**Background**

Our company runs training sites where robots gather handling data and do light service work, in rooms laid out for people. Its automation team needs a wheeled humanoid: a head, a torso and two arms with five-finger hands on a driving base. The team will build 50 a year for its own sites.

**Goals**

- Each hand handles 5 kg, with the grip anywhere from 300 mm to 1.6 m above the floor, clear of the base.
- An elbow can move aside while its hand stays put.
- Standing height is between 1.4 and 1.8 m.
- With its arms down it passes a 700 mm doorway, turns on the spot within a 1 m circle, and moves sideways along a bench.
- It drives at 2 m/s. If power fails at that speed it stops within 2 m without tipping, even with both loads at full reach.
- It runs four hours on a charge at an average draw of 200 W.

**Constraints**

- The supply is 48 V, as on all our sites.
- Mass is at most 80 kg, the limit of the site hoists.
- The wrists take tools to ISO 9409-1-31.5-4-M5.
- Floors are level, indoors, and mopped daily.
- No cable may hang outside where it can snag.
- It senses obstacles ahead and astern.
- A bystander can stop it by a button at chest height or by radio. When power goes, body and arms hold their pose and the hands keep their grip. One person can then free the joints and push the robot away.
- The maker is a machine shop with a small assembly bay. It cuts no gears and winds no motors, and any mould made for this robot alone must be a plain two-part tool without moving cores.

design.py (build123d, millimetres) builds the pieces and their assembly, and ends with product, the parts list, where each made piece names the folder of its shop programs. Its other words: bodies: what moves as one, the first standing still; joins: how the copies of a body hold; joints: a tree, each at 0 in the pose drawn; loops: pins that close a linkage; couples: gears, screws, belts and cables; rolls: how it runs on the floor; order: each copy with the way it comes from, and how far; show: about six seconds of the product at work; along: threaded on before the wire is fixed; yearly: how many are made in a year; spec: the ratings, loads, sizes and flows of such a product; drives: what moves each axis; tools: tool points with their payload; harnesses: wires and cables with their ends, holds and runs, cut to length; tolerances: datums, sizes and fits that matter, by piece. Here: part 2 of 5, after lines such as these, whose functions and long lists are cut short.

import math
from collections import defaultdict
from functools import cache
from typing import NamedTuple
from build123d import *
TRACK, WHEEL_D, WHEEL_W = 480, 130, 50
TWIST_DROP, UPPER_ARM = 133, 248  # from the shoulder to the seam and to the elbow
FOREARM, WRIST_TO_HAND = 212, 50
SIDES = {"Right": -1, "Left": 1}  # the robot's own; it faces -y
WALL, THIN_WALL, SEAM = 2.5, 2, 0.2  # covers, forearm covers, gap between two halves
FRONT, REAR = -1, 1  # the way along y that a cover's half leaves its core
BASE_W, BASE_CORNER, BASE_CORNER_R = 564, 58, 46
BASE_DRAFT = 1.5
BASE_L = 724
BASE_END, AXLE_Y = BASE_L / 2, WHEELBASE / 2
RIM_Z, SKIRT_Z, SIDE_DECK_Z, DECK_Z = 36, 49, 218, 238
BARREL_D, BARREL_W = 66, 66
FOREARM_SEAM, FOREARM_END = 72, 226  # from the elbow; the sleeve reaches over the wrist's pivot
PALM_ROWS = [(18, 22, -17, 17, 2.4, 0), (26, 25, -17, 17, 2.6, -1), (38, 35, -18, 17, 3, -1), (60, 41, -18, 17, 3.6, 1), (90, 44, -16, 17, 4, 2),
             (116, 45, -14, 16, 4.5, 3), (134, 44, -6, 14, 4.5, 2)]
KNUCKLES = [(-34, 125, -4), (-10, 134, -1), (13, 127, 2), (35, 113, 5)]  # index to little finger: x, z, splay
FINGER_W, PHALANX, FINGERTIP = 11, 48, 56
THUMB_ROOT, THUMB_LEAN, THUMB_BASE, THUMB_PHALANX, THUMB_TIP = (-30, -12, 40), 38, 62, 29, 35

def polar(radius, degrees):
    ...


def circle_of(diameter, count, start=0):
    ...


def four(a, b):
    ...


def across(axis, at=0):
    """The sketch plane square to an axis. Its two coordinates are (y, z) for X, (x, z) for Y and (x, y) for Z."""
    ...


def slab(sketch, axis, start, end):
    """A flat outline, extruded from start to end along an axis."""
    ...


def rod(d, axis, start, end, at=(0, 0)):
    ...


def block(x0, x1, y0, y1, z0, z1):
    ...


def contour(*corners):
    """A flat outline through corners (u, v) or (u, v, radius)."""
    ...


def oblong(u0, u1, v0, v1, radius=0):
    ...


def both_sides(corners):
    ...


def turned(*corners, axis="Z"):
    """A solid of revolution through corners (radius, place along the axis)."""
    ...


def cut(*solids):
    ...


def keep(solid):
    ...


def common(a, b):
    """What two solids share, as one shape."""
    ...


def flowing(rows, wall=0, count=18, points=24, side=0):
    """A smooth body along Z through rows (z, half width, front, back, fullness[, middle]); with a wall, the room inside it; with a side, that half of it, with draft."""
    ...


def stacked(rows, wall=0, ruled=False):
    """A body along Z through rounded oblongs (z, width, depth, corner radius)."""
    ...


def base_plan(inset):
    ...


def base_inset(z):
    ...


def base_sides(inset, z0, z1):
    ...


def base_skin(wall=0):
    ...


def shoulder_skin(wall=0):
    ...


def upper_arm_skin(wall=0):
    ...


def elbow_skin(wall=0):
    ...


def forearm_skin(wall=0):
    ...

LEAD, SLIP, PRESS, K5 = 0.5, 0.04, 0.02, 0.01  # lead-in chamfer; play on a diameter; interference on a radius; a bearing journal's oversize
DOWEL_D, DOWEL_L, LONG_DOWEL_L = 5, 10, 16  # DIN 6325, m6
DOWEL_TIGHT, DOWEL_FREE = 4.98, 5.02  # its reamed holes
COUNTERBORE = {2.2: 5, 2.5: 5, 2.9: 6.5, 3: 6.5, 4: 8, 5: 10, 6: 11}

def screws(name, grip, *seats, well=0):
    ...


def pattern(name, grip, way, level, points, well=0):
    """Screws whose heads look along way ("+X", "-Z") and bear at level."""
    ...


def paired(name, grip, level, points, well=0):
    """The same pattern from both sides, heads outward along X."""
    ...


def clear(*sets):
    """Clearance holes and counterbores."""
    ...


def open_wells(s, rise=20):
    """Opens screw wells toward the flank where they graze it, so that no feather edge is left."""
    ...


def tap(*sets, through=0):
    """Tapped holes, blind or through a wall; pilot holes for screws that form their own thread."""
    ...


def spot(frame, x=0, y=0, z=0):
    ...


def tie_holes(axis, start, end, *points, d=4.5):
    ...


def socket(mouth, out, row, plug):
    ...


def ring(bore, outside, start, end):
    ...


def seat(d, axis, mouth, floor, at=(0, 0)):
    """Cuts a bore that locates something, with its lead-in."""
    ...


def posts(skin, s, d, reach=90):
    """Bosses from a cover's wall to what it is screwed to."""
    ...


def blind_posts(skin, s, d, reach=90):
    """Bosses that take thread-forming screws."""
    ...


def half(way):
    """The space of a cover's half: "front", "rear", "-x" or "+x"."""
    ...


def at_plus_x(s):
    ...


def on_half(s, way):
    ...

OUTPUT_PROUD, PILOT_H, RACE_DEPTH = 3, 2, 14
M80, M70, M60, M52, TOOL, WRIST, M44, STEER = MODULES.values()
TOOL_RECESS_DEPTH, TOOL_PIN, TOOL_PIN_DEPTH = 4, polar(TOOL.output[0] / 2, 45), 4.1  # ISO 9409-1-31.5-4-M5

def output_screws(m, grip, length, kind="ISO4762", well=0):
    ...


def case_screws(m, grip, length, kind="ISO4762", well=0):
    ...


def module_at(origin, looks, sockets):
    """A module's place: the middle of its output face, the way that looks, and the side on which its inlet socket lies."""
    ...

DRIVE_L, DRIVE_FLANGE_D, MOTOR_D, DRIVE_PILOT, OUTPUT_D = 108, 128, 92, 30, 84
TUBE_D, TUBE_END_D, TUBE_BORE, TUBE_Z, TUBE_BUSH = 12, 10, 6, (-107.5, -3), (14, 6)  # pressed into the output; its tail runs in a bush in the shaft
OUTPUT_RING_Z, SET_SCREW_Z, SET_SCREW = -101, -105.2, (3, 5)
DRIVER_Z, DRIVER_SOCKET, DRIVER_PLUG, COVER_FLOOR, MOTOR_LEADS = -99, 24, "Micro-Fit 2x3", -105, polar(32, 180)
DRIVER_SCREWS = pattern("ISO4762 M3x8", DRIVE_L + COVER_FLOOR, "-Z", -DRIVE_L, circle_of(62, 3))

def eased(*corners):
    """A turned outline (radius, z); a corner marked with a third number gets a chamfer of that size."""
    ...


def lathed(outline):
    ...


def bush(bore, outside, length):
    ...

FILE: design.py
@cache
def make_output_encoder_ring():
    hub = TUBE_END_D / 2 + SET_SCREW[1]
    with BuildPart() as encoder:
        add([rod(25, "Z", OUTPUT_RING_Z - 2, OUTPUT_RING_Z), rod(2 * hub, "Z", TUBE_Z[0], OUTPUT_RING_Z)])
        cut(rod(TUBE_END_D, "Z", *TUBE_Z), rod(SET_SCREW[0], "X", 0, hub, (0, SET_SCREW_Z)))
    return encoder.part


@cache
def make_servo_driver():
    with BuildPart() as driver:
        add(ring(27, 72, DRIVER_Z - 1.6, DRIVER_Z))
        add([place * rod(7, "Z", -DRIVER_SCREWS.grip, -DRIVER_Z - DRIVE_L) for place in DRIVER_SCREWS.seats])
        add([Rot(0, 0, a) * block(20, 26, -2.5, 2.5, DRIVER_Z - 3, DRIVER_Z) for a in (-40, -20, 20, 40, 160, 180, 200)])
        add(block(13, 17, -2.5, 2.5, OUTPUT_RING_Z - 2, DRIVER_Z))  # head of the output encoder
        for y in (DRIVER_SOCKET, -DRIVER_SOCKET):
            add(rod(15.4, "Z", DRIVER_Z, -DRIVE_L - 1, (0, y)))
            socket((0, y, -DRIVE_L - 1), (0, 0, -1), (1, 0, 0), DRIVER_PLUG)
        tap(DRIVER_SCREWS, through=6)
    return driver.part


# ================================================================ hands: bought units, whose motors and links stay undrawn; a finger's last two joints are one
KNUCKLE_D, KNUCKLE_PIN, TONGUE_W, FINGER_PLAY = 11, 3, 5, 0.2
CUFF_D, CUFF_BORE, CUFF_DEPTH = 58, 44, 11
CUFF_SCREWS = screws("ISO7380 M3x10", 5, *[((*polar(27, a), 5), (*polar(1, a), 0)) for a in (45, 135, 225, 315)], well=3)
PALM_RIBS, PALM_RIB_PITCH = 11, 6


def knuckle_frame(k):
    x, z, splay = KNUCKLES[k]
    return Pos(x, 0, z) * Rot(0, splay, 0)


def thumb_frame(hand):
    """The thumb's middle joint in its base; hand is 1 for the left, -1 for the right."""
    return Rot(0, -hand * THUMB_LEAN, 0) * Pos(0, 0, THUMB_BASE) * Rot(0, 0, hand * 70)


def clevis(frame):
    """Opens a finger joint's slot, and leaves its pin."""
    half, reach = TONGUE_W / 2 + FINGER_PLAY, KNUCKLE_D / 2 + 0.6
    cut(frame * block(-half, half, -22, 12, -reach, 20))
    add(frame * rod(KNUCKLE_PIN, "X", -half - 1, half + 1))


def tongue():
    add(slab(oblong(-KNUCKLE_D / 2, KNUCKLE_D / 2, -KNUCKLE_D / 2, 16, 5.4), "X", -TONGUE_W / 2, TONGUE_W / 2))
    cut(rod(KNUCKLE_PIN + 0.1, "X", -TONGUE_W, TONGUE_W))


@cache
def make_left_palm():
    x, y, z = THUMB_ROOT
    with BuildPart() as palm:
        add(flowing(PALM_ROWS, count=12))
        add(turned((0, 0), (CUFF_D / 2, 0), (CUFF_D / 2, 10), (24, 22), (0, 22)))
        cut(rod(CUFF_BORE, "Z", 0, CUFF_DEPTH))
        clear(CUFF_SCREWS)
        for k in range(4):
            frame = knuckle_frame(k)
            cut(frame * block(-FINGER_W / 2 - (12 if k == 0 else 2), FINGER_W / 2 + 2, -25, 8.5, -7.5, 30), frame * rod(10, "Y", -25, -5.5, (0, -11.5)))
            add(frame * slab(oblong(-5.5, 5.5, -16, 5.5, 5.4), "X", -FINGER_W / 2, FINGER_W / 2))
            clevis(frame)
            add(frame * slab(contour(*both_sides([(10, -14), (10, 5), (5, 15, 4)])), "Y", 8.5, 11.5))  # the back of the hand rises behind each knuckle
            add(frame * rod(8, "Y", -7.5, 0, (0, -11.5)))  # the screw at the finger's root
            cut(frame * rod(3, "Y", -8, -6, (0, -11.5)))
        # ball socket and swivel pin of the thumb
        cut(Pos(x, y, z) * turned((0, -14), (9, -14), (16, -6), (16, 8), (12, 22), (4, 30), (0, 30)))
        cut(slab(contour((x + 6, y + 15), (x - 40, y + 15), (x - 40, y - 20), (x + 14, y - 20), (x + 14, y)), "Z", z - 6, z + 33))
        cut(block(x - 40, x - 2, y - 20, y + 15, z, z + 44))
        add(rod(6, "Z", z - 17, z + 8, (x, y)))
        add(slab(contour((x - 6, y - 6, 5), (x + 16, y + 2), (x + 16, y + 14), (x - 6, y + 6, 5)), "Z", z - 17.5, z - 13.6))
        # ribs of the grip pad
        for k in range(PALM_RIBS):
            z, root = 48.5 + PALM_RIB_PITCH * k, -15.5 + 0.3 * k
            cut(slab(contour((root, z), (root - 3.5, z + 2.9), (root - 3.5, z - 2.9)), "X", -2.7 * k, 50))
    return palm.part


@cache
def make_right_palm():
    return mirrored(make_left_palm())


def phalanx(length, width):
    with BuildPart() as link:
        add(stacked([(8, width - 2, 11, 2), (length - 16, width - 2, 11, 2), (length - 9, width + 1, 13, 2)], ruled=True))
        add(slab(oblong(-6, 6, length - 18, length + 6, 5.9), "X", -width / 2, width / 2))
        tongue()
        clevis(Pos(0, 0, length))
    return link.part


def fingertip(length, width):
    half = width / 2
    with BuildPart() as tip:
        add(flowing([(7.5, half, -6, 6, 3), (length / 2, half, -7, 6, 2.8), (length - 8, half - 0.5, -7, 3, 2.4), (length - 2, half - 2, -6, 1, 2.2), (length, 1.5, -4, -1, 2)], count=9, points=12))
        tongue()
    return tip.part


@cache
def make_finger_link():
    return phalanx(PHALANX, FINGER_W)


@cache
def make_fingertip():
    return fingertip(FINGERTIP, FINGER_W)


@cache
def make_thumb_link():
    return phalanx(THUMB_PHALANX, 16)


@cache
def make_thumb_tip():
    return fingertip(THUMB_TIP, 15)


@cache
def make_left_thumb_base():
    rows = [(-12, 4, -4, 4, 2), (-8, 10, -9, 9, 2), (2, 13, -12, 12, 2.2), (26, 16, -12, 12, 2.6), (46, 15, -11, 11, 2.8), (54, 10, -9, 9, 2.8)]
    with BuildPart() as base:
        add(Rot(0, -THUMB_LEAN, 0) * flowing(rows, count=12, points=16))
        add(thumb_frame(1) * slab(oblong(-6, 6, -18, 6, 5.9), "X", -7, 7))
        clevis(thumb_frame(1))
        cut(rod(6.1, "Z", -20, 8.2))
    return base.part


@cache
def make_right_thumb_base():
    return mirrored(make_left_thumb_base())


# ================================================================ shoulder: origin at its centre, the torso toward -x. Inside
A1_FACE, A2_FACE = -55, -37
HUB_FLANGE_D, HUB_FLANGE_T, HUB_W, HUB_NECK, CLAMP_R, CLAMP_GAP = 66, 8, 30, 58, 41, 1
A1_AT = module_at((A1_FACE, 0, 0), (1, 0, 0), (0, 0, -1))
A2_AT = Rot(0, -60, 0) * module_at((0, A2_FACE, 0), (0, -1, 0), (-1, 0, 0))
A3_AT = module_at((0, 0, -TWIST_DROP), (0, 0, -1), (*polar(1, -30), 0))
A3_SEAT, BRACKET_T, SPOT_FACE, CHEEK_T, CHEEK_W = M60.shoulder - TWIST_DROP, 11, 1, 10, 48
CLAMP_SEAT, CLAMP_LUG, WEB_BACK = 17, 42.5, -18  # the clamp screws' seats lie high on the ring, where it is thick; back of the bracket's web
FACE_GAP = 0.6  # a link wraps round a module's output and case at this distance
HUB_SCREWS = output_screws(M80, HUB_FLANGE_T - 4, 12, well=45).at(A1_AT)
CLAMP_SCREWS = pattern("ISO4762 M3x25", CLAMP_SEAT + CLAMP_GAP / 2, "+X", CLAMP_SEAT, four(9, 38.5))
A2_CASE_SCREWS = case_screws(M70, 4, 10).at(A2_AT)
A2_CASE_SCREWS = A2_CASE_SCREWS._replace(seats=[place for place in A2_CASE_SCREWS.seats if place.position.X > -20])  # three in the cap, two in the hub; the lead passes the sixth
A2_SCREWS = output_screws(M70, CHEEK_T - 4.5, 12, well=4.5).at(A2_AT)
A3_CASE_SCREWS = case_screws(M60, BRACKET_T - SPOT_FACE, 16).at(A3_AT)
SHOULDER_HALF_SCREWS = pattern("TAPPING 2.9x9.5", 3, "+Y", 3, [(-33, -64.5), (33, -64.5)], well=60)
ARMPIT = [(33, 60), (26, 10, 30), (24, -42, 20), (38, -60), (70, -60), (70, 60)]  # opening toward the torso: inward, z


def shoulder_cover_screws(inward):
    return pattern("ISO7380 M3x8", 2.5, "-Y", A2_FACE - CHEEK_T - 2.5, [(inward * 11, 17.5), (inward * 13.5, 0)], well=10)


def about_x(corners):
    """An outline that is symmetric about its first axis."""
    return contour(*corners, *[(u, -v, *rest) for u, v, *rest in reversed(corners)])


def case_flange(share):
    """Adds a share of the flange that the roll module's shoulder is screwed to."""
    shoulder = A2_FACE + M70.shoulder
    r, cap, back = (M70.d - SLIP) / 2, M70.cap[0] / 2 + 0.2, shoulder + A2_CASE_SCREWS.grip
    add(common(turned((r, HUB_W / 2), (r + 4, HUB_W / 2), (r + 4, back), (cap, back), (cap, shoulder), (r, shoulder), axis="Y"), slab(share, "Y", 0, back + 1)))


@cache
def make_shoulder_hub():
    neck = A1_FACE + HUB_FLANGE_T
    with BuildPart() as hub:
        with BuildSketch(across("Y")):
            add(about_x([(neck, HUB_NECK / 2), (-32, HUB_NECK / 2, 9), (-13, CLAMP_LUG, 10), (-CLAMP_GAP / 2, CLAMP_LUG)]))
            Circle((M70.d - SLIP) / 2, mode=Mode.SUBTRACT)
        extrude(amount=HUB_W / 2, both=True)
        for s in (1, -1):
            case_flange(oblong(-23, -8, s * 17, s * 60))
        add(common(rod(HUB_FLANGE_D, "X", A1_FACE, neck), block(A1_FACE, neck, -40, 40, -HUB_NECK / 2, HUB_NECK / 2)))
        seat(M80.pilot, "X", A1_FACE, A1_FACE + PILOT_H + 0.5)
        # cable way from the pitch module's bore to the back of the roll module
        cut(slab(oblong(-7, 25, -6, 6, 5), "X", A1_FACE, -M70.d / 2 - 1))
        clear(HUB_SCREWS, A2_CASE_SCREWS)
        tap(CLAMP_SCREWS)
    return hub.part


@cache
def make_shoulder_clamp():
    with BuildPart() as cap:
        with BuildSketch(across("Y")):
            add(about_x([(CLAMP_GAP / 2, CLAMP_LUG), (13, CLAMP_LUG, 10), (29, 32, 20), (37, 17)]))
            Circle(CLAMP_R)
            add(oblong(CLAMP_GAP / 2, 60, -60, 60), mode=Mode.INTERSECT)
            Circle((M70.d - SLIP) / 2, mode=Mode.SUBTRACT)
        extrude(amount=HUB_W / 2, both=True)
        case_flange(about_x([(8, 29), (13, 34), (60, 34)]))
        with BuildSketch(across("X", CLAMP_SEAT)):  # open pockets for the screws' heads
            with Locations(*[(y, z + math.copysign(5, z)) for _, y, z in (place.position for place in CLAMP_SCREWS.seats)]):
                SlotCenterToCenter(10, COUNTERBORE[3], rotation=90)
        extrude(amount=CLAMP_R, mode=Mode.SUBTRACT)
        clear(CLAMP_SCREWS, A2_CASE_SCREWS)
    return cap.part


@cache
def make_shoulder_bracket():
    face, top = A2_FACE - CHEEK_T, A3_SEAT + BRACKET_T
    with BuildPart() as bracket:
        with BuildSketch(across("X")):
            add(contour((face, 30), (face, -23), (-44.5, -42), (-34, A3_SEAT), (31, A3_SEAT), (31, top), (WEB_BACK, top, 8.5), (WEB_BACK, 30)))
        extrude(amount=31, both=True)
        with BuildSketch(across("Z", A3_SEAT)):
            add(contour(*both_sides([(CHEEK_W / 2, -50), (CHEEK_W / 2, WEB_BACK - 2, 9), (31, -7, 10), (31, 31, 30.5)])))
        shelf = extrude(amount=24, mode=Mode.PRIVATE)
        with BuildSketch(across("Y")):
            Circle(CHEEK_W / 2)
            add(oblong(-CHEEK_W / 2, CHEEK_W / 2, A3_SEAT, 0))
        keep(shelf + extrude(amount=50, mode=Mode.PRIVATE))
        cut(rod(M70.flange + 2 * FACE_GAP, "Y", A2_FACE, 0), rod(M70.d + 2 * FACE_GAP, "Y", A2_FACE + OUTPUT_PROUD - FACE_GAP, 0))
        seat(M60.cap[0], "Z", A3_SEAT, A3_SEAT + M60.cap[1] + 2)
        seat(M70.pilot, "Y", A2_FACE, face)
        clear(A2_SCREWS, A3_CASE_SCREWS)
        cut(*[place * rod(COUNTERBORE[3] + 0.5, "Z", 0, 50) for place in A3_CASE_SCREWS.seats])  # spot faces; two go down through the web
        tap(shoulder_cover_screws(1), shoulder_cover_screws(-1), through=CHEEK_T)
    return bracket.part


@cache
def shoulder_shell():
    with BuildPart() as shell:
        add(shoulder_skin())
        cut(shoulder_skin(THIN_WALL), block(-60, 60, -60, 60, -150, 0.5 - TWIST_DROP))
        cut(slab(contour(*[(-u, *rest) for u, *rest in ARMPIT]), "Y", -70, 70))
        # the hub swings in this slot
        cut(slab(oblong(-HUB_W / 2 - 1.5, HUB_W / 2 + 1.5, -17, 60, 3), "X", -60, 60))
    return shell.part


@cache
def make_left_shoulder_front():
    with BuildPart() as cover:
        add(common(shoulder_shell(), half("front")))
        posts(shoulder_skin(1), shoulder_cover_screws(-1), 9)
        blind_posts(shoulder_skin(1), SHOULDER_HALF_SCREWS, 7.5)
        clear(shoulder_cover_screws(-1))
    return cover.part


@cache
def make_left_shoulder_rear():
    with BuildPart() as cover:
        add(common(shoulder_shell(), half("rear")))
        posts(shoulder_skin(1), SHOULDER_HALF_SCREWS, 9.5)
        clear(SHOULDER_HALF_SCREWS)
    return cover.part


def mirrored(piece):
    with BuildPart() as other:
        add(piece)
        mirror(about=Plane.YZ, mode=Mode.REPLACE)
    return other.part


@cache
def make_right_shoulder_front():
    return mirrored(make_left_shoulder_front())


@cache
def make_right_shoulder_rear():
    return mirrored(make_left_shoulder_rear())


# ================================================================ upper arm and elbow: origin at the elbow. Inside
A3_FACE, A4_FACE, A5_FACE = UPPER_ARM - TWIST_DROP, -37, -110
A4_AT = module_at((A4_FACE, 0, 0), (-1, 0, 0), (0, *polar(1, 150)))
A5_AT = module_at((0, 0, A5_FACE), (0, 0, -1), (0, 1, 0))
A4_SEAT, A5_SEAT = A4_FACE + M60.shoulder, A5_FACE + M52.shoulder
TAB_Y, TONGUE_T, BARREL_WEB, EAR_T, EAR_W, BRIDGE_T, BRIDGE_R = (4, 19), 11, 4, 8, 42, 7, 27
CABLE_BUSH_D, CABLE_BUSH_X = 7, 19.5
TAB_W, HORN_W, HORN_R = 30, 34, 21
EAR_BACK = -28  # below the barrel the fork's ear is 17 thick
HORN_SCREWS = output_screws(M60, BRACKET_T - SPOT_FACE, 16, well=6).at(Pos(0, 0, UPPER_ARM) * A3_AT)
TAB_Z, TAB_L = 83, 30
TAB_SCREWS = pattern("ISO4762 M4x20", TONGUE_T - 4.5, "+Y", TAB_Y[1] + TONGUE_T - 4.5, [(x, TAB_Z + z) for x, z in four(8.5, 9)], well=4.5)
TAB_DOWELS = [(0, TAB_Z + z) for z in (-9, 3)]
A4_CASE_SCREWS = case_screws(M60, BARREL_WEB, 10).at(A4_AT)
A4_SCREWS = output_screws(M60, EAR_T - 3.5, 10, well=3.5).at(A4_AT)
A5_CASE_SCREWS = case_screws(M52, BRIDGE_T, 12).at(A5_AT)
UPPER_COVER_SCREWS = pattern("ISO7380 M3x8", 3, "-X", -HORN_R - 3, [(-7, 109), (7, 109)], well=20)
UPPER_HALF_SCREWS = pattern("TAPPING 2.9x9.5", 3, "+Y", 3, [(-27, 80), (27, 80)], well=50)
EAR_COVER_SCREWS = pattern("ISO7380 M3x8", 1.8, "-X", A4_FACE - EAR_T - 1.8, [polar(16, 90), polar(16, 210), polar(16, 330)], well=6)
IDLE_COVER_SCREWS = pattern("ISO7380 M3x8", 3, "+X", BRIDGE_R + 4, [(y, A5_SEAT + BRIDGE_T / 2) for y in (-8, 8)], well=12)


@cache
def make_twist_horn():
    under, foot, back, side = A3_FACE - BRACKET_T, TAB_Z - TAB_L / 2, TAB_Y[1] + TONGUE_T, HORN_W / 2
    with BuildPart() as horn:
        with BuildSketch(across("X")):
            add(contour((-HORN_R, A3_FACE), (-HORN_R, under), (TAB_Y[1], under, 4.5), (TAB_Y[1], foot), (back, foot), (back, A3_FACE)))
        extrude(amount=HORN_R, both=True)
        with BuildSketch(across("Z", foot)):
            add(contour(*both_sides([(HORN_R, -HORN_R, 10), (HORN_R, 12, 6), (side, back - 4), (side - 4, back)])))
        extrude(amount=A3_FACE - foot, mode=Mode.INTERSECT)
        seat(M60.pilot, "Z", A3_FACE, under)
        cut(*[rod(DOWEL_FREE, "Y", TAB_Y[1], back, at) for at in TAB_DOWELS])
        clear(HORN_SCREWS, TAB_SCREWS)
        tap(UPPER_COVER_SCREWS)
    return horn.part


@cache
def make_elbow_housing():
    end = BARREL_W / 2
    with BuildPart() as housing:
        with BuildSketch(across("X")) as side:
            Circle(BARREL_D / 2)
            add(oblong(*TAB_Y, 0, TAB_Z + TAB_L / 2))
            fillet([v for v in side.vertices() if 20 < v.Y < 40], 6.5)
        extrude(amount=TAB_W / 2, both=True)
        add(rod(BARREL_D, "X", -end, end))
        seat(M60.d + 0.4, "X", -end, A4_SEAT)
        seat(M60.d + 0.4, "X", end, A4_SEAT + BARREL_WEB)
        seat(M60.cap[0], "X", A4_SEAT, A4_SEAT + BARREL_WEB)
        cut(rod(CABLE_BUSH_D, "Z", 0, 40, (CABLE_BUSH_X, 0)))
        for at in TAB_DOWELS:
            seat(DOWEL_TIGHT, "Y", TAB_Y[1], TAB_Y[0], at)
        clear(A4_CASE_SCREWS)
        tap(TAB_SCREWS, through=TAB_Y[1] - TAB_Y[0])
    return housing.part


@cache
def make_cable_bush():
    r = (CABLE_BUSH_D - SLIP) / 2
    return lathed([(2.9, -3), (r, -3), (r, 0), (r + 0.6, 0), (r + 0.6, 0.8), (2.9, 0.8)])


@cache
def make_elbow_fork():
    face, inside, top, side = A4_FACE - EAR_T, A4_FACE + OUTPUT_PROUD - FACE_GAP, A5_SEAT + BRIDGE_T, EAR_W / 2
    with BuildPart() as fork:
        with BuildSketch(across("Y")):
            add(contour((face, 30), (face, -27), (-42, -38), (-30.5, A5_SEAT), (-20, A5_SEAT), (-20, -48), (EAR_BACK, -35, 7), (EAR_BACK, 30)))
        extrude(amount=30, both=True)
        with BuildSketch(across("X")):
            Circle(side)
            add(oblong(-side, side, A5_SEAT, 0))
        extrude(amount=-50, mode=Mode.INTERSECT)
        cut(rod(M60.flange + 2 * FACE_GAP, "X", A4_FACE, 0), rod(BARREL_D + 2 * FACE_GAP, "X", inside, 0))
        with BuildSketch(across("Z", A5_SEAT)):
            add(contour((-24, -side), (-18, -side), (-10, -BRIDGE_R), (13, -BRIDGE_R), (BRIDGE_R + 1, -12), (BRIDGE_R + 1, 12), (13, BRIDGE_R), (-10, BRIDGE_R), (-18, side), (-24, side)))
        extrude(amount=BRIDGE_T)
        seat(M52.cap[0], "Z", A5_SEAT, top)
        seat(M60.pilot, "X", A4_FACE, face)
        clear(A4_SCREWS, A5_CASE_SCREWS)
        tap(EAR_COVER_SCREWS, through=EAR_T)
        tap(IDLE_COVER_SCREWS)
    return fork.part


@cache
def upper_arm_shell():
    with BuildPart() as shell:
        add(upper_arm_skin())
        cut(upper_arm_skin(THIN_WALL), block(-60, 60, -60, 60, A3_FACE - 0.5, 150), rod(BARREL_D + 0.6, "X", -50, 50))
    return shell.part


@cache
def make_upper_arm_front():
    with BuildPart() as cover:
        add(common(upper_arm_shell(), half("front")))
        blind_posts(upper_arm_skin(1), UPPER_HALF_SCREWS, 7.5)
        posts(upper_arm_skin(1), on_half(UPPER_COVER_SCREWS, "front"), 9.5)
        clear(on_half(UPPER_COVER_SCREWS, "front"))
    return cover.part


@cache
def make_upper_arm_rear():
    with BuildPart() as cover:
        add(common(upper_arm_shell(), half("rear")))
        for s in (UPPER_HALF_SCREWS, on_half(UPPER_COVER_SCREWS, "rear")):
            posts(upper_arm_skin(1), s, 9.5)
            clear(s)
    return cover.part


@cache
def elbow_shell():
    gap = BARREL_W / 2 + 1.5
    with BuildPart() as shell:
        add(elbow_skin())
        cut(elbow_skin(THIN_WALL), block(-60, 60, -60, 60, -100, 0.4 - FOREARM_SEAM))
        cut(slab(oblong(-gap, gap, -30, 60, 5), "Y", 0, 60), slab(oblong(-gap, gap, -58, 60, 18), "Y", -60, -19), block(-gap, gap, -20, 1, -30, 60))
    return shell.part


def elbow_cover(way, s):
    with BuildPart() as cover:
        add(common(elbow_shell(), half(way)))
        posts(elbow_skin(1), s, 8.6)
        clear(s)
    return cover.part


@cache
def make_elbow_drive_cover():
    return elbow_cover("-x", EAR_COVER_SCREWS)


@cache
def make_elbow_cable_cover():
    return elbow_cover("+x", IDLE_COVER_SCREWS)


# ================================================================ forearm and wrist: origin where the wrist's axes cross. Inside
FRAME_TOP, ROD_LENGTH, CRANK_R = FOREARM + A5_FACE, 67, 18
GIMBAL_SIDE, GIMBAL_LUG_Y, WEB_T, FRAME_WEB = 28.5, -21, 5, 6
A6_FACE, A7_FACE = WEB_T - GIMBAL_SIDE, -44
A6_AT = module_at((0, A6_FACE, ROD_LENGTH), (0, -1, 0), (-1, 0, 0))
A7_AT = module_at((0, 0, A7_FACE), (0, 0, -1), (0, -1, 0))  # in line with the hand, inside the round collar
A6_SEAT, A7_SEAT = A6_FACE + WRIST.shoulder, A7_FACE + TOOL.shoulder
# The frame's ear lies between the flanges of two bushes and takes the side load both ways, shut in by a screw and washer; the front trunnion floats in the strap
PIVOT_D, BUSH_D, BUSH_FLANGE, FLANGED_BUSH_L, END_PLAY, PIVOT_WASHER = 8, 10, (15, 1), 3, 0.05, (4.3, 12, 1)

FRAME_EAR, FRAME_EAR_T, WRIST_EAR, WRIST_EAR_T, WRIST_EAR_R = GIMBAL_SIDE + END_PLAY + BUSH_FLANGE[1], 6, 32.5, 4, 9
FRAME_BACK = FRAME_EAR + FRAME_EAR_T
TRUNNION_END = FRAME_BACK + BUSH_FLANGE[1] + END_PLAY
FRAME_W, FRAME_FLANGE_T, FRAME_RIB, SHELF_Z = 44, 8, (8, 12), (35, 46)
STRAP_SEAT, STRAP_RIB, STRAP_RELIEF, GROOVE_PLAY = 28, (1.8, 2.5), 0.8, 0.1
# Two rods, a quarter turn apart: one of them always has a lever of 0.7 x CRANK_R or more
ROD_PINS = [polar(CRANK_R, a) for a in (45, 135)]
ROD_T, ROD_W, ROD_EYE, ROD_EYE_BORE, ROD_PLAY, ROD_PIN_D = 3, 6, 5, 7, 0.1, 5
ROD_Y, ROD_SHOULDER, ROD_THREAD, ROD_HEAD = -GIMBAL_SIDE - ROD_PLAY, ROD_T + 2 * ROD_PLAY, (4, 4.5), (7.5, 1.2)  # the rods run on shoulder screws
COLLAR_WEB, COLLAR_PAD, LUG_FOOT, SCALLOP_Z = 3.5, 6.5, 3, -8  # the collar's floor; half of the flats round its trunnions; underside of its lug; centre of the sleeve's openings for it
COLLAR_BACK, COLLAR_BOSS = A7_SEAT + COLLAR_WEB, (18.5, 24, 4.5, 7.5)  # a boss for each cover: inner and outer face, half width, height
WRIST_COVER_R, WRIST_COVER_TOP, WRIST_COVER_CORNER, WRIST_COVER_WALL = 28, 32, 12, 1.5
WRIST_COVER_SCREWS = paired("ISO4762 M2.5x5", 1.2, COLLAR_BOSS[1] + 1.2, [(0, COLLAR_BACK + 4)], well=4)
A5_SCREWS = output_screws(M52, FRAME_FLANGE_T, 16, "ISO7380").at(Pos(0, 0, FOREARM) * A5_AT)
A6_CASE_SCREWS = case_screws(WRIST, FRAME_WEB, 12).at(A6_AT)
CRANK_CLOCK = Rot(0, 0, 45)  # the crank's screws lie between its pins
CRANK_SCREWS = output_screws(WRIST, 3, 8, "ISO7380", well=2).at(A6_AT * CRANK_CLOCK)
STRAP_SCREWS = pattern("ISO4762 M3x10", 4, "-Y", -STRAP_SEAT - 4, [(x, FRAME_TOP - FRAME_FLANGE_T / 2) for x in (-7.5, 0, 7.5)], well=5)
A7_CASE_SCREWS = case_screws(TOOL, COLLAR_WEB, 10, "ISO7380").at(A7_AT)
PIVOT_SCREWS = pattern("ISO7380 M4x6", PIVOT_WASHER[2], "+Y", TRUNNION_END + PIVOT_WASHER[2], [(0, 0)])
TOOL_SCREWS = output_screws(TOOL, 9.5, 16, well=10).at(A7_AT)
TOOL_PIN_AT = Pos(spot(A7_AT, *TOOL_PIN))
FOREARM_FRONT_SCREWS = pattern("ISO4762 M2.5x5", 1.2, "-Y", -STRAP_SEAT - WRIST_EAR_T - 1.2, [(x, FOREARM - FOREARM_SEAM - 7) for x in (-7, 7)], well=6)
FOREARM_REAR_SCREWS = pattern("ISO4762 M2.5x5", 1.2, "+Y", FRAME_BACK + 1.2, [(x, sum(SHELF_Z) / 2) for x in (-5, 5)], well=6)
FOREARM_HALF_SCREWS = pattern("TAPPING 2.9x9.5", 3, "+Y", 3, [(-27, 92), (27, 92)], well=50)
ADAPTER_END = -WRIST_TO_HAND - CUFF_DEPTH
ADAPTER_OUTLINE = eased((7, A7_FACE + 3), ((TOOL.pilot - SLIP) / 2, A7_FACE + 3, LEAD), ((TOOL.pilot - SLIP) / 2, A7_FACE), ((CUFF_BORE - SLIP) / 2, A7_FACE, LEAD),
                        ((CUFF_BORE - SLIP) / 2, ADAPTER_END, LEAD), (7, ADAPTER_END))


@cache
def make_forearm_frame():
    web, side, under = A6_SEAT + FRAME_WEB, FRAME_W / 2, FRAME_TOP - FRAME_FLANGE_T
    with BuildPart() as frame:
        with BuildSketch(across("Y", web)):
            add(contour(*both_sides([(side, SHELF_Z[0]), (side + 1.5, ROD_LENGTH - 12), (side + 1.5, ROD_LENGTH + 12), (side, under - 6, 20), (side, FRAME_TOP)])))
        extrude(amount=FRAME_WEB)
        with BuildSketch(across("Y", web)):  # two gussets brace the web on the flange
            add([contour((s * 4, FRAME_TOP), (s * 4, under), (s * 13, under, 8.5), (s * side, under - FRAME_RIB[0]), (s * side, FRAME_TOP)) for s in (1, -1)])
        extrude(amount=FRAME_WEB + FRAME_RIB[1])
        with BuildSketch(across("Z", under)):
            add(contour(*both_sides([(13, -STRAP_SEAT), (side, -12), (side, A6_SEAT)])))
        extrude(amount=FRAME_FLANGE_T)
        ear = contour(*both_sides([(WRIST_EAR_R, 0), (11, SHELF_Z[0]), (11, SHELF_Z[1])]))
        with BuildSketch(across("Y", FRAME_BACK)):
            Circle(WRIST_EAR_R)
            add(ear)
        extrude(amount=FRAME_EAR_T)
        seat(M52.pilot, "Z", FRAME_TOP, under)
        seat(WRIST.cap[0], "Y", A6_SEAT, web, (0, ROD_LENGTH))
        seat(BUSH_D, "Y", FRAME_BACK, FRAME_EAR)
        cut(block(-3.5, 3.5, 0, web, under - 3, FRAME_TOP))  # cable way
        tie_holes("Y", A6_SEAT, web, (14, SHELF_Z[0] + 4), d=3.4)
        clear(A5_SCREWS, A6_CASE_SCREWS)
        tap(STRAP_SCREWS, FOREARM_REAR_SCREWS)
    return frame.part


@cache
def make_forearm_strap():
    under, over, top = FRAME_TOP - FRAME_FLANGE_T - STRAP_RIB[1], FRAME_TOP + STRAP_RIB[1], FOREARM - FOREARM_SEAM - 2
    with BuildPart() as strap:
        with BuildSketch(across("Y", STRAP_RIB[0] - STRAP_SEAT)):
            Circle(WRIST_EAR_R)
            add(contour(*both_sides([(WRIST_EAR_R, 0), (WRIST_EAR_R, 16, 12), (14, 42, 8), (14, 72, 8), (11.5, under, 20), (10.5, top, 3)])))
        extrude(amount=WRIST_EAR + WRIST_EAR_T + STRAP_RIB[0] - STRAP_SEAT)
        # it steps out round crank and rods, and a groove keys it to the frame's flange
        cut(block(-30, 30, -WRIST_EAR, 0, -30, under), block(-30, 30, -WRIST_EAR - STRAP_RELIEF, 0, WRIST_EAR_R, under))
        cut(block(-30, 30, -STRAP_SEAT, 0, FRAME_TOP - FRAME_FLANGE_T - GROOVE_PLAY, FRAME_TOP))
        cut(block(-30, 30, -STRAP_SEAT, 0, over, top), block(-30, 30, -50, -STRAP_SEAT - WRIST_EAR_T, over - 2, top))
        seat(BUSH_D, "Y", -WRIST_EAR - WRIST_EAR_T, -WRIST_EAR)
        clear(STRAP_SCREWS)
        tap(FOREARM_FRONT_SCREWS, through=WRIST_EAR_T)
    return strap.part


@cache
def make_wrist_crank():
    with BuildPart() as crank:
        with BuildSketch(across("Y", A6_FACE)):
            add(contour(*both_sides([(CRANK_R, ROD_LENGTH - CRANK_R, 17), (CRANK_R, ROD_LENGTH + CRANK_R, 6)])))
        extrude(amount=WEB_T)
        seat(WRIST.pilot, "Y", A6_FACE, -GIMBAL_SIDE, (0, ROD_LENGTH))
        cut(*[rod(ROD_THREAD[0], "Y", A6_FACE, -GIMBAL_SIDE, (x, ROD_LENGTH + z)) for x, z in ROD_PINS])
        clear(CRANK_SCREWS)
    return crank.part


@cache
def make_wrist_rod():
    with BuildPart() as link:
        with BuildSketch(across("Y", ROD_Y)) as outline:
            with Locations((0, 0), (0, ROD_LENGTH)):
                Circle(ROD_EYE)
            add(oblong(-ROD_W / 2, ROD_W / 2, 0, ROD_LENGTH))
            fillet([v for v in outline.vertices() if abs(abs(v.X) - ROD_W / 2) < 0.01], 4.5)
            with Locations((0, 0), (0, ROD_LENGTH)):
                Circle(ROD_EYE_BORE / 2, mode=Mode.SUBTRACT)
        extrude(amount=ROD_T)
    return link.part


@cache
def make_rod_bush():
    return bush(ROD_PIN_D, ROD_EYE_BORE, ROD_T)


@cache
def make_shoulder_screw():
    (thread, length), (head, high), r = ROD_THREAD, ROD_HEAD, (ROD_PIN_D - SLIP) / 2
    with BuildPart() as screw:
        add(lathed(eased((0, -length), (thread / 2, -length, 0.4), (thread / 2, 0), (r, 0), (r, ROD_SHOULDER), (head / 2, ROD_SHOULDER), (head / 2, ROD_SHOULDER + high, 0.4), (0, ROD_SHOULDER + high))))
        with BuildSketch(Plane.XY.offset(ROD_SHOULDER + high)):
            RegularPolygon(1.25, 6, major_radius=False)
        extrude(amount=-2.2, mode=Mode.SUBTRACT)
    return screw.part


@cache
def make_wrist_collar():
    """A round cup about the last module, with two trunnions and a lug for the rods."""
    mouth, back, (inner, outer, side, high) = A7_FACE + OUTPUT_PROUD, COLLAR_BACK, COLLAR_BOSS
    with BuildPart() as collar:
        with BuildSketch(across("Z", mouth)):
            Circle(GIMBAL_SIDE)
        extrude(amount=back - mouth)
        for way, flat, foot in ((REAR, COLLAR_PAD, -COLLAR_PAD), (FRONT, COLLAR_PAD + 2, -COLLAR_PAD), (FRONT, CRANK_R, LUG_FOOT)):  # flats that run out into the round
            x, y = polar(GIMBAL_SIDE - 0.02, 90 - 2 * math.degrees(math.atan(flat / GIMBAL_SIDE)))
            with BuildSketch(across("Z", foot)):
                add(contour(*both_sides([(flat, way * GIMBAL_SIDE), (x, way * y)])))
            extrude(amount=back - foot)
        add([rod(PIVOT_D + 4, "Y", 0.3 - WRIST_EAR, 0), rod(PIVOT_D - SLIP, "Y", -WRIST_EAR - WRIST_EAR_T, TRUNNION_END)])
        add(slab(contour(*both_sides([(CRANK_R, LUG_FOOT), (CRANK_R, CRANK_R, 5)])), "Y", -GIMBAL_SIDE, GIMBAL_LUG_Y))
        add([block(s * inner, s * outer, -side, side, back, back + high) for s in (1, -1)])
        seat(TOOL.d + 0.4, "Z", mouth, A7_SEAT)
        seat(TOOL.cap[0], "Z", A7_SEAT, back)
        cut(*[rod(ROD_THREAD[0], "Y", -GIMBAL_SIDE, GIMBAL_LUG_Y, at) for at in ROD_PINS])
        clear(A7_CASE_SCREWS)
        tap(PIVOT_SCREWS)
        tap(WRIST_COVER_SCREWS, through=outer - inner)
    return collar.part


@cache
def make_wrist_cover():
    """One of two like halves of the black dome over the last module's plugs. The lead leaves by its open back."""
    _, outer, side, high = COLLAR_BOSS
    dome = lambda wall: turned((0, COLLAR_BACK), (WRIST_COVER_R - wall, COLLAR_BACK), (WRIST_COVER_R - wall, WRIST_COVER_TOP - wall, WRIST_COVER_CORNER - wall), (0, WRIST_COVER_TOP - wall))
    with BuildPart() as cover:
        add(dome(0))
        cut(dome(WRIST_COVER_WALL) - block(outer, WRIST_COVER_R, -side, side, COLLAR_BACK, COLLAR_BACK + high + 1))
        keep(block(0.4, 2 * WRIST_COVER_R, GIMBAL_LUG_Y + 0.5, -GIMBAL_LUG_Y - 0.5, 0, 2 * WRIST_COVER_TOP))
        clear(at_plus_x(WRIST_COVER_SCREWS))
    return cover.part


def reamed(frame, d, depth):
    """A blind reamed hole along the frame's z, with the drill's point."""
    r, drill, way = d / 2, round(d - 0.2, 1) / 2, math.copysign(1, depth)
    cut(frame * turned((0, 0), (r, 0), (r, depth), (drill, depth), (drill, depth + 0.6 * way), (0, depth + (0.6 + 0.37 * drill) * way)))


def hand_mount(side):
    return Pos(0, 0, -WRIST_TO_HAND) * Rot(0, 0, 90 * SIDES[side]) * Rot(180, 0, 0)


@cache
def make_wrist_adapter():
    with BuildPart() as adapter:
        add(lathed(ADAPTER_OUTLINE))
        reamed(TOOL_PIN_AT, DOWEL_TIGHT, TOOL_PIN_DEPTH - DOWEL_L)
        clear(TOOL_SCREWS)
        tap(CUFF_SCREWS.at(hand_mount("Left")))
    return adapter.part


@cache
def make_wrist_bush():
    return bush(PIVOT_D, BUSH_D, WRIST_EAR_T)


@cache
def make_flanged_bush():
    r, flange, t = BUSH_D / 2 + PRESS, BUSH_FLANGE[0] / 2, BUSH_FLANGE[1]
    return lathed(eased((PIVOT_D / 2, t, 0.3), (flange, t), (flange, 0), (r, 0), (r, t - FLANGED_BUSH_L, 0.3), (PIVOT_D / 2, t - FLANGED_BUSH_L)))


@cache
def make_pivot_washer():
    bore, outside, t = PIVOT_WASHER
    return ring(bore, outside, -t, 0)


@cache
def make_dowel(length):
    r = (DOWEL_D + 0.008) / 2
    return lathed(eased((0, 0), (r, 0, 0.3), (r, length, 0.3), (0, length)))


def forearm_cover(way, s):
    at = Pos(0, 0, FOREARM)
    with BuildPart() as cover:
        add(at * forearm_skin())
        cut(at * forearm_skin(THIN_WALL))
        keep(common(half(way), at * block(-60, 60, -60, 60, -FOREARM_END, -FOREARM_SEAM - 0.4)))
        r = GIMBAL_SIDE + 1  # its flanks are open where the collar swings out, and a key reaches the pivot's screw
        cut(slab(oblong(-r, r, -4 * r, SCALLOP_Z + r, r - 0.5), "X", -60, 60), rod(COUNTERBORE[5], "Y", 0, 60))
        posts(at * forearm_skin(1), s, 7.5)
        clear(s)
        if way == "front":
            blind_posts(at * forearm_skin(1), FOREARM_HALF_SCREWS, 7.5)
        else:
            posts(at * forearm_skin(1), FOREARM_HALF_SCREWS, 9)
            clear(FOREARM_HALF_SCREWS)
            open_wells(FOREARM_HALF_SCREWS)
    return cover.part


@cache
def make_forearm_front():
    return forearm_cover("front", FOREARM_FRONT_SCREWS)


@cache
def make_forearm_rear():
    return forearm_cover("rear", FOREARM_REAR_SCREWS)


# ================================================================ wheel module: origin on the floor, under the steering axis
CHASSIS_Z, CHASSIS_T, FLOOR_Z, FLOOR_T = 178, 8, 37, 3
CHASSIS_TOP, FLOOR_TOP = CHASSIS_Z + CHASSIS_T, FLOOR_Z + FLOOR_T
FORK_TOP, FORK_T, FORK_X, FORK_W, AXLE_PILOT = CHASSIS_Z - STEER.shoulder, 12, (-39, -29), 48, 22
FORK_TIE_Z = 115
STEER_AT = module_at((0, 0, FORK_TOP), (0, 0, -1), (0, 1, 0))
STEER_CASE_SCREWS = case_screws(STEER, CHASSIS_T, 16).at(STEER_AT)
FORK_SCREWS = output_screws(STEER, 8, 16, well=4).at(STEER_AT)
AXLE_SCREWS = pattern("ISO4762 M5x12", 5, "-X", FORK_X[1] - 5, [(y, z + WHEEL_D / 2) for y, z in circle_of(35, 4, 45)], well=5)


@cache
def make_wheel_fork():
    r = FORK_W / 2
    with BuildPart() as fork:
        with BuildSketch(across("X", FORK_X[0])):
            with Locations((0, WHEEL_D / 2)):
                Circle(r)
            add(oblong(-r, r, WHEEL_D / 2, FORK_TOP))
        extrude(amount=FORK_X[1] - FORK_X[0])
        with BuildSketch(across("Z", FORK_TOP - FORK_T)):
            Circle(r)
            add(oblong(FORK_X[0], 0, -r, r))
        extrude(amount=FORK_T)
        seat(STEER.pilot, "Z", FORK_TOP, FORK_TOP - 9)
        cut(block(FORK_X[0], 0, -5, 5, FORK_TOP - 9, FORK_TOP))  # cable way
        seat(AXLE_PILOT, "X", FORK_X[1], FORK_X[0], (0, WHEEL_D / 2))
        tie_holes("X", *FORK_X, (-6, FORK_TIE_Z), (6, FORK_TIE_Z))
        clear(FORK_SCREWS, AXLE_SCREWS)
    return fork.part


def hub_stator(play):
    return [(12 + play, -WHEEL_W / 2 - 1), (12 + play, -14 - play), (42 + play, -14 - play), (42 + play, 14 + play), (0, 14 + play)]


@cache
def make_hub_stator():
    pilot = (AXLE_PILOT - SLIP) / 2
    with BuildPart() as stator:
        add(Pos(0, 0, WHEEL_D / 2) * turned((0, FORK_X[1] - 3), (pilot, FORK_X[1] - 3), (pilot, FORK_X[1]), (22, FORK_X[1]), (22, -14), *hub_stator(0)[2:], axis="X"))
        socket((FORK_X[1] - 3, 0, WHEEL_D / 2), (-1, 0, 0), (0, 1, 0), STEER.plug)
        tap(AXLE_SCREWS)
    return stator.part


@cache
def make_wheel():
    r, side = WHEEL_D / 2, WHEEL_W / 2
    with BuildPart() as wheel:
        add(turned((22.05, -side), (r, -side, 10), (r, side, 10), (48, side), (46, side - 3), (24, side - 3), (22, side), (0, side),
                   *reversed(hub_stator(0.1)[2:]), (22.05, -14.1), axis="X"))
        cut(*[Rot(0, 90, 0) * ring(WHEEL_D - 3, WHEEL_D + 2, x - 1, x + 1) for x in (-8, 8)])
        cut(*[Rot(15 * k + 7.5, 0, 0) * block(s * 12, s * (side + 1), -1, 1, r - 4, r + 1) for k in range(24) for s in (1, -1)])  # shoulder tread
    return wheel.part


# ================================================================ base, in the robot's frame. Inside
RIB_X, RIB_T, RIB_END, RIB_TOP_END, RIB_POSTS = 110, 8, BASE_END - 22, AXLE_Y + 30, (85, 225)
PEDESTAL_X, PEDESTAL_T, PEDESTAL_FOOT, LEG_END_R = 80, 10, 70, 44
POST_D, POSTS_AT, WHEEL_WELL = 12, four(96, 108), 75
DECK_OPENING, DECK_SLOT, HATCH_W, HATCH_TOP, BUMPER_W = (97, 90), 150, 244, 161, 370
BUMPER_INSET, BUMPER_TOP, GUARD_TOP, GUARD_END, SILL_END, RIM_FOOT = 3.2, 62, 122, BASE_END - 64, AXLE_Y - 77, (21, 3)
BUMPER_PROUD = 10  # it meets a wall before the shell and the sensors do
HOUSING_WALL, HOUSING_ROOF, WELL_R = 1.6, 150, 30  # the wheel housings keep spray and grit from the electrics
HOUSING_PAD_X = TRACK / 2 - WHEEL_WELL - 9.5
GUARD_PAD = (15, 92)  # length and top of the rubbing pad on each corner guard
WHEEL_ARCH = [(-8, 30), (6, 40), (9, 62, 7), (84, 128, 20), (172, 128, 20), (210, 30)]  # from the base's end, z
SKIRT_NOTCH = [(146, 30), (146, 42), (122, 56, 10)]  # half outline: x, z
SONAR_Z, SONAR_PITCH, SONAR_D, BEZEL = 180, 28, 16, (54, 29)
LIDAR_Z, LIDAR_D, POD_W, POD_FRONT = 236, 44, 55, -BASE_END - 2
LIDAR_Y, LIDAR_BOTTOM, LIDAR_PLAY, LIDAR_ARM = 46 - BASE_END, 200, 1, (36, 16)  # two lidars, ahead and astern, on arms of the chassis; the skin stands clear of them
CHASSIS_X, CHASSIS_Y = TRACK / 2 + 31, AXLE_Y + 31
BATTERY, BATTERY_Z, RAIL_X = (190, 300, 90), 66, (78, 104)
BATTERY_AT = Pos(0, 120)  # within reach of the hatch, and against the weight of what the hands carry
BATTERY_TIE_Z, PANEL_X, PANEL_Y, PANEL_W, PANEL_T, PANEL_WINDOW = 100, 152, BASE_END - 11, 46, 3, 25
FITTING_D, FITTING_Z = 19, (156, 121, 86)
FITTINGS = {-PANEL_X: ("Reset button", "Power switch", "Charge socket"), PANEL_X: ("Release button", "Release switch", "Network socket")}  # on the two rear panels
RIB_SCREWS = pattern("ISO4762 M4x16", CHASSIS_T, "+Z", CHASSIS_TOP, [(RIB_X, y) for y in (-AXLE_Y - 15, -170, -50, 50, 170, AXLE_Y + 15)])
FLOOR_SCREWS = pattern("ISO7380 M4x10", FLOOR_T, "-Z", FLOOR_Z, [(RIB_X, y) for y in (20 - RIB_END, -RIB_POSTS[0], RIB_POSTS[0], RIB_END - 20)])
PEDESTAL_SCREWS = pattern("ISO4762 M5x20", CHASSIS_T, "-Z", CHASSIS_Z, [(PEDESTAL_X + PEDESTAL_T / 2, y) for y in (-58, -42, 42, 58)])
PEDESTAL_DOWELS = [(PEDESTAL_X + PEDESTAL_T / 2, y) for y in (-50, 50)]
POST_SCREWS = pattern("ISO4762 M4x16", CHASSIS_T, "-Z", CHASSIS_Z, POSTS_AT)
SHELL_SCREWS = pattern("ISO7380 M4x10", WALL, "+Z", DECK_Z, POSTS_AT)
DECK_COVER_SCREWS = pattern("ISO7380 M4x10", 3, "+Z", CHASSIS_TOP + 3, [(x, y) for x in (-30, 30) for y in (110, AXLE_Y + 17)], well=60)
FAIRING_SCREWS = paired("ISO7380 M4x10", 2, PEDESTAL_X + PEDESTAL_T + 2, [(-45, 266), (45, 266)], well=32)
HATCH_SCREWS = pattern("ISO7380 M4x10", 3, "+Y", RIB_END + 3, [(x, 105 + z) for x, z in four(RIB_X, 25)], well=30)
BUMPER_SCREWS = pattern("TAPPING 2.9x9.5", FLOOR_T, "-Z", FLOOR_Z, [(x, 15 - BASE_END) for x in (-160, 0, 160)])
GUARD_SCREWS = pattern("TAPPING 2.9x9.5", FLOOR_T, "-Z", FLOOR_Z, [(196, 15 - BASE_END), (238, 36 - BASE_END)])
SILL_SCREWS = pattern("TAPPING 2.9x9.5", FLOOR_T, "-Z", FLOOR_Z, [(267, -115), (267, 115)])
RAIL_SCREWS = pattern("TAPPING 2.9x9.5", FLOOR_T, "-Z", FLOOR_Z, [(sum(RAIL_X) / 2, y) for y in (-135, 0, 135)])
INSERT = (5, 8)  # heat-set, for the battery's screws: diameter, length
BATTERY_SCREWS = pattern("ISO7380 M4x10", 2, "+Y", BATTERY[1] / 2 + 2, [(-87, BATTERY_Z - 8), (87, BATTERY_Z - 8)])
LIDAR_SCREWS = pattern("ISO4762 M3x16", 11, "-Z", LIDAR_BOTTOM - 11, [(x, LIDAR_Y + y) for x, y in circle_of(26, 3, 90)], well=5)
LIDAR_ARM_SCREWS = pattern("ISO4762 M4x16", CHASSIS_T, "-Z", CHASSIS_Z, [(x, 14 - CHASSIS_Y) for x in (-10, 10)])
HOUSING_SCREWS = pattern("TAPPING 2.9x9.5", FLOOR_T, "-Z", FLOOR_Z, [(TRACK / 2 + x, y - AXLE_Y) for x, y in ((-25, -WHEEL_WELL - 5), (-WHEEL_WELL - 5, 0), (14, WHEEL_WELL + 5))])
POWER_BOARD, POWER_BOARD_AT, BOARD_T, STANDOFF_H = (120, 180), (-190, 0), 1.6, 10
POWER_BOARD_HOLES = [(x, y) for x in (-54, 54) for y in (-84, 5.5, 84)]
WIRE_PADS = {"battery": ((40, -50), 90), "contactor 1": ((11, -80), 0), "contactor 2": ((-39, -80), 0)}  # first hole, way to the second
WIRE_PAD_D, WIRE_PAD_PITCH, TRUNK_OUTLET, TRUNK_INLET = 4.4, 14, (44, 26), (-2, -16)
PEG_D, PEGS = 3, [(-6.17, -6.03), (6.17, -6.03)]  # of a Mega-Fit header, from its pin 1
CONTROLLER, CONTROLLER_X = (100, 140, 42), 190
CONTROLLER_SCREWS = pattern("ISO7380 M4x10", FLOOR_T, "-Z", FLOOR_Z, [(CONTROLLER_X + x, y) for x, y in four(40, 60)])
CONTROLLER_PORTS = {"front lidar": (-42, "RJ45"), "torso": (-10, "RJ45"), "power": (18, "Micro-Fit 2x4"), "rear lidar": (40, "RJ45"), "network": (59, "RJ45")}  # y on its top face
CONTACTOR_D, CONTACTOR_H, STUD_PITCH, CONTACTORS_AT = 38, 44, 18, [Pos(x, -129, FLOOR_TOP) for x in (-172, -222)]
CONTACTOR_SCREWS = pattern("ISO7380 M4x10", FLOOR_T, "-Z", -FLOOR_T, [(0, -23), (0, 23)])
SAFETY_RELAY, SAFETY_RELAY_AT = (90, 46, 34), Pos(-200, 128, FLOOR_TOP)
SAFETY_RELAY_SCREWS = pattern("ISO7380 M4x10", FLOOR_T, "-Z", -FLOOR_T, [(-35, 0), (35, 0)])
PANEL_SCREWS = pattern("TAPPING 2.9x9.5", FLOOR_T, "-Z", FLOOR_Z, [(x, PANEL_Y - y) for x, y in ((-12, 18), (12, 18), (0, 32))])
ABOUT_TURN = Rot(0, 0, 180)


def mirror_screws(s):
    return s._replace(seats=[Pos(-2 * place.position.X, 0, 0) * place for place in s.seats])


def standoff_screws(holes, sheet):
    """Screws into both ends of a board's standoffs, in the board's frame."""
    return pattern(f"ISO7380 M3x{2 * sheet + 2}", sheet, "-Z", -STANDOFF_H - sheet, holes), pattern("ISO7380 M3x6", BOARD_T, "+Z", BOARD_T, holes)


POWER_BOARD_FRAME = Pos(*POWER_BOARD_AT, FLOOR_TOP + STANDOFF_H)


def wall_frame(x, y, turn, z):
    """A frame on the base shell's side, z outward; (x, y) lies on the skirt's outline, and turn 0 looks forward."""
    return Pos(x, y, z) * Rot(0, 0, turn) * Pos(0, base_inset(z), 0) * Rot(90 - BASE_DRAFT, 0, 0)


SONAR_FRAMES = [wall_frame(s * (BASE_W - BASE_CORNER) / 2, (BASE_CORNER - BASE_L) / 2, 45 * s, SONAR_Z - 3) for s in (-1, 1)]
FRONT_SONAR_FRAME = Pos(0, POD_FRONT, SONAR_Z) * Rot(90, 0, 0)
FITTING_FRAMES = [Pos(0, PANEL_Y, z) * Rot(-90, 0, 0) for z in FITTING_Z]


@cache
def make_chassis_plate():
    x, y = CHASSIS_X, CHASSIS_Y
    with BuildPart() as plate:
        with BuildSketch(across("Z", CHASSIS_Z)):
            add(contour(*both_sides([(x, -y, 30), (x, 62 - y, 25), (124, 70 - AXLE_Y, 20), (124, AXLE_Y - 70, 20), (x, y - 62, 25), (x, y, 30)])))
            add([oblong(-66, 66, -85, 85, 20), oblong(-80, 80, 20 - AXLE_Y, -120, 20), oblong(-80, 80, 120, AXLE_Y - 20, 20)], mode=Mode.SUBTRACT)
            with Locations(*four(TRACK / 2, AXLE_Y)):
                Circle(STEER.cap[0] / 2 + 0.25, mode=Mode.SUBTRACT)
            with Locations(*four(150, AXLE_Y - 20)):
                Circle(15, mode=Mode.SUBTRACT)
        extrude(amount=CHASSIS_T)
        tie_holes("Z", CHASSIS_Z, CHASSIS_TOP, *four(74, 6), *four(74, 18), (-74, -30), *four(194, AXLE_Y - 30), *four(206, AXLE_Y - 30), *four(94, 144)[1:], *four(94, 156)[1:])
        cut(*[turn * rod(DOWEL_TIGHT, "Z", CHASSIS_Z, CHASSIS_TOP, at) for at in PEDESTAL_DOWELS for turn in (Pos(), ABOUT_TURN)])
        clear(POST_SCREWS, *[s.at(turn) for s in (RIB_SCREWS, PEDESTAL_SCREWS, LIDAR_ARM_SCREWS) for turn in (Pos(), ABOUT_TURN)])
        clear(*[STEER_CASE_SCREWS.at(Pos(x, y)) for x, y in four(TRACK / 2, AXLE_Y)])
        tap(DECK_COVER_SCREWS, through=CHASSIS_T)
    return plate.part


@cache
def make_chassis_rib():
    hatch, (inner, outer) = at_plus_x(HATCH_SCREWS), RIB_POSTS
    windows = [(7 - inner, inner - 7, 160), *[(s * a, s * b, top) for a, b, top in ((inner + 7, outer - 7, 160), (outer + 7, RIB_END - 18, 132)) for s in (1, -1)]]
    with BuildPart() as rib:
        with BuildSketch(across("X", RIB_X - RIB_T / 2)):
            add(contour(*both_sides([(RIB_END, FLOOR_TOP), (RIB_END, 142, 6), (RIB_TOP_END, CHASSIS_Z)])))
            add([oblong(a, b, FLOOR_TOP + 16, top, 14) for a, b, top in windows], mode=Mode.SUBTRACT)
        extrude(amount=RIB_T)
        tie_holes("X", RIB_X - RIB_T, RIB_X + RIB_T, *[(s * RIB_POSTS[1], z) for s in (1, -1) for z in range(80, 141, 20)], *[(-RIB_POSTS[0], BATTERY_TIE_Z + z) for z in (-27, -9, 9)], d=5.5)
        tap(RIB_SCREWS, FLOOR_SCREWS, hatch, mirror_screws(hatch).at(ABOUT_TURN))
    return rib.part


@cache
def make_floor_plate():
    with BuildPart() as plate:
        with BuildSketch(across("Z", FLOOR_Z)):
            add(base_plan(BUMPER_INSET + WALL + 0.5))
            for x, y in four(1, 1):
                add(oblong(x * (TRACK / 2 - WHEEL_WELL), x * BASE_W, y * AXLE_Y - WHEEL_WELL, y * AXLE_Y + WHEEL_WELL, WELL_R), mode=Mode.SUBTRACT)
            add([oblong(-64, 64, -135, 135, 20)], mode=Mode.SUBTRACT)
        extrude(amount=FLOOR_T)
        clear(*[s.at(turn) for s in (FLOOR_SCREWS, BUMPER_SCREWS, GUARD_SCREWS, mirror_screws(GUARD_SCREWS), SILL_SCREWS, HOUSING_SCREWS, mirror_screws(HOUSING_SCREWS)) for turn in (Pos(), ABOUT_TURN)])
        clear(*[RAIL_SCREWS.at(BATTERY_AT * turn) for turn in (Pos(), ABOUT_TURN)], *[PANEL_SCREWS.at(Pos(x, 0)) for x in FITTINGS])
        clear(*[CONTACTOR_SCREWS.at(at) for at in CONTACTORS_AT], SAFETY_RELAY_SCREWS.at(SAFETY_RELAY_AT))
        clear(CONTROLLER_SCREWS, standoff_screws(POWER_BOARD_HOLES, FLOOR_T)[0].at(POWER_BOARD_FRAME))
    return plate.part


POST_OUTLINE = eased((0, CHASSIS_TOP), (POST_D / 2, CHASSIS_TOP, LEAD), (POST_D / 2, DECK_Z - WALL, LEAD), (0, DECK_Z - WALL))


@cache
def make_shell_post():
    with BuildPart() as post:
        add(lathed(POST_OUTLINE))
        tap(*[s._replace(seats=[Pos(-POSTS_AT[0][0], -POSTS_AT[0][1]) * s.seats[0]]) for s in (POST_SCREWS, SHELL_SCREWS)])
    return post.part


def sonar_holes(frame, depth=12):
    return [frame * rod(SONAR_D + 0.5, "Z", 4, -depth, (x, 0)) for x in (-SONAR_PITCH / 2, SONAR_PITCH / 2)]


def shell_trims():
    """What the router takes off the formed shell: the outline, its axis, and from where to where along it."""
    arches = [contour(*[(s * (y - BASE_END), *rest) for y, *rest in WHEEL_ARCH]) for s in (1, -1)]
    (x, y), notch = DECK_OPENING, LIDAR_D / 2 + 1.5 + LIDAR_PLAY
    return [*[(arch, "X", s * (BASE_W / 2 + 2), s * 215) for arch in arches for s in (1, -1)],
            (contour(*both_sides(SKIRT_NOTCH)), "Y", -BASE_L / 2 - 2, -BASE_L / 2 + 8),
            (oblong(-notch, notch, -BASE_L / 2 - 10, LIDAR_Y + notch, 6.5), "Z", DECK_Z + 2, SONAR_Z - 10),
            (oblong(-HATCH_W / 2, HATCH_W / 2, 20, HATCH_TOP, 12), "Y", BASE_L / 2 + 2, BASE_L / 2 - 12),
            (oblong(-x, x, -y, y, 12), "Z", DECK_Z + 2, DECK_Z - 6),
            (oblong(-DECK_SLOT / 2, DECK_SLOT / 2, y - 20, BASE_L / 2 + 14, 10), "Z", DECK_Z + 2, HATCH_TOP - 3)]


def shell_holes():
    """The shell's drilled holes: a frame on its outside, and the diameter."""
    return [*[(frame * Pos(s * SONAR_PITCH / 2, 0), SONAR_D + 0.5) for frame in SONAR_FRAMES for s in (1, -1)],
            *[(wall_frame(x, BASE_END, 180, z), PANEL_WINDOW) for x in FITTINGS for z in FITTING_Z], *[(place, 5) for place in SHELL_SCREWS.seats]]


@cache
def make_base_shell():
    with BuildPart() as shell:
        add(base_skin())
        cut(base_skin(WALL), block(-400, 400, -400, 400, 0, SKIRT_Z))
        for trim in shell_trims():
            cut(slab(*trim))
        cut(*[frame * rod(d, "Z", 4, -8) for frame, d in shell_holes()])
    return shell.part


def rim(room, top, s):
    """A stretch of the black rim: a wall behind the shell's skirt, on a foot that is screwed to the floor plate."""
    with BuildPart() as piece:
        add(base_sides(BUMPER_INSET, RIM_Z, top))
        add(base_sides(0.4, RIM_Z, SKIRT_Z - 0.5))  # the skirt lands on this ledge when the deck is leant on
        cut(base_sides(BUMPER_INSET + WALL, RIM_Z - 1, FLOOR_TOP), base_sides(RIM_FOOT[0], RIM_Z, top), base_sides(BUMPER_INSET + WALL, FLOOR_TOP + RIM_FOOT[1], top + 1))
        keep(room)
        add([place * rod(9, "Z", -s.grip, -s.length - 4) for place in s.seats])
        tap(s)
    return piece.part


@cache
def make_bumper():
    with BuildPart() as bumper:
        add(rim(block(-BUMPER_W / 2, BUMPER_W / 2, -400, -200, 0, 200), BUMPER_TOP, BUMPER_SCREWS))
        with BuildSketch(across("Z", RIM_Z)):
            add(contour(*both_sides([(BUMPER_W / 2, 2 - BASE_END), (BUMPER_W / 2, -BASE_END), (BUMPER_W / 2 - 30, -BASE_END - BUMPER_PROUD, 40)])))
        extrude(amount=SKIRT_Z - 0.5 - RIM_Z)
    return bumper.part


@cache
def make_rear_bumper():
    """Its wall is open behind the hatch, for the battery's flange and the driver of its screws."""
    with BuildPart() as bumper:
        add(make_bumper())
        cut(block(-HATCH_W / 2 + 12, HATCH_W / 2 - 12, -400, 9 - BASE_END, SKIRT_Z - 0.5, BUMPER_TOP))
    return bumper.part


@cache
def make_left_corner_guard():
    length, top = GUARD_PAD
    with BuildPart() as guard:
        add(rim(block(BUMPER_W / 2 + SEAM, 400, -400, -GUARD_END, 0, 200), GUARD_TOP, GUARD_SCREWS))
        pad = base_sides(0.4, SKIRT_Z - 0.5, top + 1) - base_sides(BUMPER_INSET + 1, RIM_Z, GUARD_TOP)
        add(common(pad, slab(oblong(-GUARD_END - length, -GUARD_END, RIM_Z, top, 4), "X", 200, 400)))
    return guard.part
